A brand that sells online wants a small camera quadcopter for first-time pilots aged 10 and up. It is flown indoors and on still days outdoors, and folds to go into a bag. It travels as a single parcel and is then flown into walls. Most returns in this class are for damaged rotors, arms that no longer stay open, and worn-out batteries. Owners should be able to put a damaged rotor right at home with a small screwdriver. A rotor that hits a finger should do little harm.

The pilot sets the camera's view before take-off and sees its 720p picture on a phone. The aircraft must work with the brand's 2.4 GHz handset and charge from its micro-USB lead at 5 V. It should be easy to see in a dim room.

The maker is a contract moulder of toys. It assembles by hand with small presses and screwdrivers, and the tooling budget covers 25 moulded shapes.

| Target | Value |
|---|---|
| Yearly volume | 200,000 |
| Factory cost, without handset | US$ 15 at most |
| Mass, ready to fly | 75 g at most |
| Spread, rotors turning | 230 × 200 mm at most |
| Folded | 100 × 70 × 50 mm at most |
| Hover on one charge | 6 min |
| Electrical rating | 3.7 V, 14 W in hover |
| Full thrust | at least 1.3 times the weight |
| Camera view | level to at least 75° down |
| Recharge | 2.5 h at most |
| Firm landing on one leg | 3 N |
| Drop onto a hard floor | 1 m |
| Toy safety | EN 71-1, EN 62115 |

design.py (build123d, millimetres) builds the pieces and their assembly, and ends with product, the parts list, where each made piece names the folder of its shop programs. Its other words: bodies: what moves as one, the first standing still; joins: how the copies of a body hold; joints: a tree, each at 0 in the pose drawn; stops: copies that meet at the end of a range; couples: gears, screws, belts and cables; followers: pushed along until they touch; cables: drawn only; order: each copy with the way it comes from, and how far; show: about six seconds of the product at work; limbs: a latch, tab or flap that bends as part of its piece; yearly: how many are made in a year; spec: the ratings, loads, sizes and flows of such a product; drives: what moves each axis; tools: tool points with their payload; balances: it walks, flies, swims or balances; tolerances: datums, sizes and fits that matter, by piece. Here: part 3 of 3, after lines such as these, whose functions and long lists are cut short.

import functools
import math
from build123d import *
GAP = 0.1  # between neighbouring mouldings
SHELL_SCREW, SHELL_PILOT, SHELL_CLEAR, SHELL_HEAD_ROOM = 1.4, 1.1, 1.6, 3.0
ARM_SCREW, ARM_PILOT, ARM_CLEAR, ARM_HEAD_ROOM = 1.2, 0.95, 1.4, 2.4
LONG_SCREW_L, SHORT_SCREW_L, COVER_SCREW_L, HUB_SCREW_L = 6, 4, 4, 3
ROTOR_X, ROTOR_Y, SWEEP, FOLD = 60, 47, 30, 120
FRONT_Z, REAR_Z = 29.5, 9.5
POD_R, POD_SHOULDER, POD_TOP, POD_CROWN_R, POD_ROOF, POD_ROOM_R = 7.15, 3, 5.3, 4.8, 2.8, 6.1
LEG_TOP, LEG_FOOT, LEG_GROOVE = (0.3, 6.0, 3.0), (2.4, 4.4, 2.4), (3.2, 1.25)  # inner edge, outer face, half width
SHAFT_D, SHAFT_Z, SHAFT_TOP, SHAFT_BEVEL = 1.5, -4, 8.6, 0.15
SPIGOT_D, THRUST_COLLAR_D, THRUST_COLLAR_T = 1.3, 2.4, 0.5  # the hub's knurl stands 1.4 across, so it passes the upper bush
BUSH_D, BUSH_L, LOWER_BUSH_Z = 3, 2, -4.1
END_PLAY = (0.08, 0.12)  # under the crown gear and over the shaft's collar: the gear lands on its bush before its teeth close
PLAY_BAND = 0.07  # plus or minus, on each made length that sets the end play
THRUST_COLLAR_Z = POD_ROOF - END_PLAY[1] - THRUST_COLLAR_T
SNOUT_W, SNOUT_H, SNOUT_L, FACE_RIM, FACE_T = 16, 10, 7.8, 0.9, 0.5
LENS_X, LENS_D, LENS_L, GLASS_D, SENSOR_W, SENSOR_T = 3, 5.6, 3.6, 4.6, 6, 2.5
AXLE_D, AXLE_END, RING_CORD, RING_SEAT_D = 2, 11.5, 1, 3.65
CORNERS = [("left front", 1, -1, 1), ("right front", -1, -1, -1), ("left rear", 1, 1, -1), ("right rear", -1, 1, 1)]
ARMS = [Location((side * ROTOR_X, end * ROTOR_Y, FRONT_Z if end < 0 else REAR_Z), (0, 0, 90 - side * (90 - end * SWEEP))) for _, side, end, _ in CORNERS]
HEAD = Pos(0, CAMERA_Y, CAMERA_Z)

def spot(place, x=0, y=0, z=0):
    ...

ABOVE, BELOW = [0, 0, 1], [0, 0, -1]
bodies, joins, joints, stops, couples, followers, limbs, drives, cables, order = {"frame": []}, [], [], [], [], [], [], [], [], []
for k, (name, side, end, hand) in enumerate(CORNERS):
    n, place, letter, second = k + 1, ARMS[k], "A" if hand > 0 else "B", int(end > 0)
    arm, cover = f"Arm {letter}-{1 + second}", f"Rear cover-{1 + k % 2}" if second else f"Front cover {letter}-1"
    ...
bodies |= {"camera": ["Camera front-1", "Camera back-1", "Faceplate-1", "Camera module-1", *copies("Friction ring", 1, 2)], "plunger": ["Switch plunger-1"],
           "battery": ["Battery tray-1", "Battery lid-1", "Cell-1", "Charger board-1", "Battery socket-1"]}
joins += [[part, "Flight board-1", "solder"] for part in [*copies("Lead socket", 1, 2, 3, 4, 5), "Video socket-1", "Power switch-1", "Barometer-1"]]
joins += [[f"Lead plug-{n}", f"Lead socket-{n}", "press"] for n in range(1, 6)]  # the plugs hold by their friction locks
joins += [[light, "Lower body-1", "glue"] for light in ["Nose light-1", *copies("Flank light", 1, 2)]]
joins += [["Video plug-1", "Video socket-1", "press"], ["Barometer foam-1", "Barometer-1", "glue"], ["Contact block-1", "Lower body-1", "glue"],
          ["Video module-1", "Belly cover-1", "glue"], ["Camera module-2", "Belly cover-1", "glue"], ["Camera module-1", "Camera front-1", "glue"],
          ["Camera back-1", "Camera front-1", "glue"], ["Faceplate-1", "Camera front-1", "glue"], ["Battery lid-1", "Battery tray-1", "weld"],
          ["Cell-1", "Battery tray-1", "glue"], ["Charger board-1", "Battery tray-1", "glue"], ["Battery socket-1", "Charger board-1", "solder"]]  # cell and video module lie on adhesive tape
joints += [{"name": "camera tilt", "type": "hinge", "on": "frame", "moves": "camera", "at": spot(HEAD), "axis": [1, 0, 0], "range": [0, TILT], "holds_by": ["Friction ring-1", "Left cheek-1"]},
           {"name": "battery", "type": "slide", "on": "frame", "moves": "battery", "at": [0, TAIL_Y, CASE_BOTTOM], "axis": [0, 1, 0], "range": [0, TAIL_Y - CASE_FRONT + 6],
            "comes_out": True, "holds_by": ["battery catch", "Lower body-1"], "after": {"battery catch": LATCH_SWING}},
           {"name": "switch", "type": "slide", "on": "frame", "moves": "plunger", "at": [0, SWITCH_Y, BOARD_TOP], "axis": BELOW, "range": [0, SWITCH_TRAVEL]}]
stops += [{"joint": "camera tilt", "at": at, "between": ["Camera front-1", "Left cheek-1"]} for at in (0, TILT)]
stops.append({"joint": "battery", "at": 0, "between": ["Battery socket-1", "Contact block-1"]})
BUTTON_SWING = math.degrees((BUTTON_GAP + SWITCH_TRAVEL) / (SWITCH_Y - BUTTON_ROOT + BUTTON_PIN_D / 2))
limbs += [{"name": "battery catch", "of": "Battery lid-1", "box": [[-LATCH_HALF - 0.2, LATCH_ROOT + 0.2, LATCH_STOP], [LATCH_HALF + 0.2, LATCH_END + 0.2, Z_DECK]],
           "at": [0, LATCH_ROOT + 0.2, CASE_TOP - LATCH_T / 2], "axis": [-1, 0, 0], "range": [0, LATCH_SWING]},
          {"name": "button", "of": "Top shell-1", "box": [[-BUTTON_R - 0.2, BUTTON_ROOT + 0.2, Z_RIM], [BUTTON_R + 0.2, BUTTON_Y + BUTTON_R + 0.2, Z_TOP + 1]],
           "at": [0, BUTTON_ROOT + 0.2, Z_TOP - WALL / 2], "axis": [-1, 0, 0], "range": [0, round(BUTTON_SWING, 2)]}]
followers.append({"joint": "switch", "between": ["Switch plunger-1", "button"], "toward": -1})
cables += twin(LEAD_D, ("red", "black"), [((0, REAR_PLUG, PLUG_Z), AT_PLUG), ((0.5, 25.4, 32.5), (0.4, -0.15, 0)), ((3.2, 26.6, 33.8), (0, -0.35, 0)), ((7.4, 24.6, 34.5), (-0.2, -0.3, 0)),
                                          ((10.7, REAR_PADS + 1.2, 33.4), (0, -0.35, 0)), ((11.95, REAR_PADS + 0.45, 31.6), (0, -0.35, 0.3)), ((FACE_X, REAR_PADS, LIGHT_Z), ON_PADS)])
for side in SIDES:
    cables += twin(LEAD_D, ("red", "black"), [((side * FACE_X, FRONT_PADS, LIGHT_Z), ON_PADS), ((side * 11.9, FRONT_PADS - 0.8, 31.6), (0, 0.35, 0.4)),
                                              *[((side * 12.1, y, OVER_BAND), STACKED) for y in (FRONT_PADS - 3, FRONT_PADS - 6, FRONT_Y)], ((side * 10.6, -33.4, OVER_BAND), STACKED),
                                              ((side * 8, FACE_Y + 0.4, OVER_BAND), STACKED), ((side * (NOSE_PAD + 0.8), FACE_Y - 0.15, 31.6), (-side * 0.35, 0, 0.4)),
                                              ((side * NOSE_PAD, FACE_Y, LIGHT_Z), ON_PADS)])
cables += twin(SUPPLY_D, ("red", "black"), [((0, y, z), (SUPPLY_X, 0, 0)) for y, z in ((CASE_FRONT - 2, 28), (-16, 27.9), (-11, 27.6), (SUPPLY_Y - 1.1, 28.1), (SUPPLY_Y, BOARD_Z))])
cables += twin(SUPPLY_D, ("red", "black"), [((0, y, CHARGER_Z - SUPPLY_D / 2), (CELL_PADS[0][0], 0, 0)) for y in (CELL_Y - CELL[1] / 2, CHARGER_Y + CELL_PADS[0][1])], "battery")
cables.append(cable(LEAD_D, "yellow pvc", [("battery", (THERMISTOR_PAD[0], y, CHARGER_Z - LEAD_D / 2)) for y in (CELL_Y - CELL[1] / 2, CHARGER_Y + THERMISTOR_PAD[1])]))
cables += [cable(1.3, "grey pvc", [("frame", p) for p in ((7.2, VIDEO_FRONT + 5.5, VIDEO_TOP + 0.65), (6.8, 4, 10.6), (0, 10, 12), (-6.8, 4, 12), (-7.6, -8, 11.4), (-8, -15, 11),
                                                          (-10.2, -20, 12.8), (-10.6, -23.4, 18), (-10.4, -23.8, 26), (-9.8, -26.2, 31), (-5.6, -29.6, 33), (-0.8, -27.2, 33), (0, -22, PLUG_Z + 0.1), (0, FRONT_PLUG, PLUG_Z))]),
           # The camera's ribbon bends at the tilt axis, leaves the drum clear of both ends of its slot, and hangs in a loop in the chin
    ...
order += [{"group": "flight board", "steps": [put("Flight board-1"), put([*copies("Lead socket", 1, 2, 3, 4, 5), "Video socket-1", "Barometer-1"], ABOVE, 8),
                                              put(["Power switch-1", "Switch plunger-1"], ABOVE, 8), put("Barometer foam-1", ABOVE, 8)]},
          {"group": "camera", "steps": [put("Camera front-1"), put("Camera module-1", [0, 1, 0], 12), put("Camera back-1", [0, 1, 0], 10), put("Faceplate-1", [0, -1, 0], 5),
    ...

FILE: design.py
def moulded(folder, material="ABS", finish="#2a2b2d plastic"):
    return {"folder": folder, "material": material, "finish": finish}


def bought(name, material, finish, grams):
    return {"bought": name, "material": material, "finish": finish, "grams": grams}


def thrust_face(z):
    """A point on a face that carries the rotor shaft along its axis."""
    return spot(Location(), 0, THRUST_COLLAR_D / 2 - GAP, z)


def play_length(z):
    """The tolerance of a length that sets the rotor's end play, from the face that its piece seats on."""
    return {"features": [{"at": thrust_face(z), "place": PLAY_BAND}]}


MOTOR = "coreless motor 7 x 16, shaft 1, 3.7 V, 63000 rpm, 0.47 ohm"
SWITCH = "tactile switch 4.2 x 3.2 x 2.5, surface mount, 1.6 N"
NAMES = [name for name, *_ in CORNERS]
PARKED = {joint: value for j in joints if j["name"].endswith("fold") for joint, value in j["after"].items() if not joint.endswith("fold")}

product = {
    "name": "Foldable mini camera quadcopter",
    "yearly": 200000,
    "pieces": {
        "Lower body": moulded("lower_body"), "Top shell": moulded("top_shell"), "Belly cover": moulded("belly_cover"),
        "Nose diffuser": moulded("nose_diffuser", "PC", "#f1e3b0 translucent plastic"), "Flank diffuser": moulded("flank_diffuser", "PC", "#c9bcf2 translucent plastic"),
        "Arm A": moulded("arm_a"), "Arm B": moulded("arm_b"), "Rear cover": moulded("rear_cover"),
        "Front cover A": moulded("front_cover_a"), "Front cover B": moulded("front_cover_b"),
        "Pinion": moulded("pinion", "PA6", "white plastic"), "Crown gear": moulded("crown_gear", "acetal (POM)", "white plastic"),
        "Rotor shaft": {"folder": "rotor_shaft", "material": "stainless steel 304", "finish": "stainless steel"},
        "Hub": moulded("hub"), "Hub cap": moulded("hub_cap"), "Blade A": moulded("blade_a", "PP", "#3a3b3d plastic"), "Blade B": moulded("blade_b", "PP", "#3a3b3d plastic"),
        "Camera front": moulded("camera_front"), "Camera back": moulded("camera_back"), "Left cheek": moulded("left_cheek"), "Right cheek": moulded("right_cheek"),
        "Faceplate": {"folder": "faceplate", "material": "PET", "finish": "black plastic"},
        "Battery tray": moulded("battery_tray"), "Battery lid": moulded("battery_lid"),
        "Barometer foam": {"folder": "barometer_foam", "material": "foam", "finish": "black foam"},
        **{name: {"folder": name.lower().replace(" ", "_"), "material": "FR4", "finish": finish}
           for name, finish in (("Flight board", "green"), ("Charger board", "green"), ("Nose light", "white"), ("Flank light", "white"))},
        "Motor": bought(MOTOR, "steel, nickel plated", "nickel", 2.5), "Motor shaft": bought(MOTOR, "stainless steel", "steel", 0.15),
        "Bush": bought("sintered bronze bush 1.5 x 3 x 2, oiled", "sintered bronze", "bronze", 0.07),
        "Cell": bought("lithium polymer pouch cell 702035, 3.7 V, 400 mAh, 25 C, sleeved, with protection board and thermistor", "foil pouch, lithium polymer", "silver foil", 9.5),
        "Camera module": bought("camera module 6 x 6, 720p, with lens and ribbon", "plastic and glass", "#1d4f7a glass", 0.25),
        "Video module": bought("Wi-Fi video module 2.4 GHz for two cameras, 3.7 V 1 W", "circuit board", "blue", 1.4),
        "Power switch": bought(SWITCH, "plastic and steel", "steel", 0.05), "Switch plunger": bought(SWITCH, "plastic", "black plastic", 0.01),
        "Barometer": bought("barometric pressure sensor BMP280, 3 V", "steel and laminate", "steel", 0.01),
        "Lead socket": bought("wire-to-board socket, 1.25 pitch, 2 poles, keyed, 2 A", "PA6", "white plastic", 0.07),
        "Lead plug": bought("crimp plug, 1.25 pitch, 2 poles, keyed, 2 A", "PA6", "white plastic", 0.04),
        "Video socket": bought("wire-to-board socket, 1.25 pitch, 4 poles, keyed, 1 A", "PA6", "white plastic", 0.12),
        "Video plug": bought("crimp plug, 1.25 pitch, 4 poles, keyed, 1 A", "PA6", "white plastic", 0.07),
        "Contact block": bought("blade battery connector, plug, 2.5 pitch, 2 poles, 10 A", "plated brass in PA6", "black plastic", 0.4),
        "Battery socket": bought("blade battery connector, socket, 2.5 pitch, 2 poles, 10 A", "plated bronze in PA6", "black plastic", 0.25),
        "Friction ring": {"bought": f"ORING {AXLE_D}x{RING_CORD}"},
        "Long screw": {"bought": f"TAPPING {SHELL_SCREW}x{LONG_SCREW_L}"}, "Short screw": {"bought": f"TAPPING {SHELL_SCREW}x{SHORT_SCREW_L}"},
        "Cover screw": {"bought": f"TAPPING {ARM_SCREW}x{COVER_SCREW_L}", "finish": "blackened steel"},
        "Hub screw": {"bought": f"TAPPING {ARM_SCREW}x{HUB_SCREW_L}", "finish": "blackened steel"},
    },
    "bodies": bodies, "joins": joins, "joints": joints, "stops": stops, "couples": couples, "followers": followers, "limbs": limbs, "drives": drives,
    "tolerances": {**{name: play_length(POD_ROOF + BUSH_L) for name in ("Arm A", "Arm B")},
                   **{name: play_length(LOWER_BUSH_Z) for name in ("Front cover A", "Front cover B", "Rear cover")},
                   "Crown gear": play_length(LOWER_BUSH_Z + BUSH_L + END_PLAY[0]) | {"datums": [thrust_face(THRUST_COLLAR_Z)]},
                   "Rotor shaft": play_length(THRUST_COLLAR_Z + THRUST_COLLAR_T - SHAFT_Z)},
    "balances": True,
    "tools": [{"on": "Camera module-1", "at": spot(HEAD, LENS_X, -SNOUT_L), "payload_kg": 0}],
    # VBAT: the protected cell, 3.7 V, 3.8 A in hover and 7.5 A at full throttle, by a 10 A fuse, the blade connector and two 1.1 mm leads to J1 of the flight board.
    # +3V0: regulator U5, 60 mA, for the controller U1, the radio U2 with its wire aerial, the inertial sensor U3 and the barometer U4.
    # Motors: VBAT through low-side MOSFETs Q1 to Q4 with their diodes, 1.75 A each at full throttle, by sockets J2 to J5 (pin 1 is plus) and two leads through each hinge.
    # A blocked motor would take 5.5 A: U1 reads each motor's shunt, R13 to R16, holds it to 2 A by its duty, and stops all four if that lasts 0.3 s.
    # Lights: VBAT through Q5, 135 mA, by socket J6 (pin 1 is plus) and a chain of lead pairs to the three light boards.
    # Video module: VBAT through the high-side switch Q6, 0.3 A, and a serial pair, by socket J7 and a four-core lead; it feeds both cameras by their ribbons.
    # Button SW1 wakes the controller and stops it; gate resistors then hold all MOSFETs off. There are no brakes, encoders or fans.
    # Charging: 5 V from the micro-USB socket of the battery module through its charger chip, 0.25 A, only while the cell's thermistor (yellow lead)
    # reads 0 to 45 C; a lamp under a hole in the lid is lit until the cell is full.
    "cables": cables,
    "order": order,
    "show": [{"move": {"button": round(BUTTON_SWING, 2)}, "seconds": 0.2}, {"move": {"button": 0}, "light": True, "seconds": 0.2},
             {"move": {f"{name} rotor": 1440 for name in NAMES} | {"camera tilt": 60}, "seconds": 2, "steady": True},
             {"move": {f"{name} rotor": 2880 for name in NAMES} | {"camera tilt": 0}, "seconds": 1.5, "steady": True},
             {"move": {joint: value + 2880 * joint.endswith("rotor") for joint, value in PARKED.items()}, "seconds": 0.6},
             {"move": {f"{name} fold": FOLD for name in NAMES[2:]}, "seconds": 0.8}, {"move": {f"{name} fold": FOLD for name in NAMES[:2]}, "seconds": 0.8}],
    "spec": {"grams": 55, "volts": 3.7, "watts": 14, "run_hours": 0.1,
             "loads": [{"on": "Front cover A-1", "newtons": 3, "way": ABOVE, "at": spot(ARMS[0], LEG_FOOT[1] - 0.6, 0, -FRONT_Z)}]},  # a firm landing on one leg
}
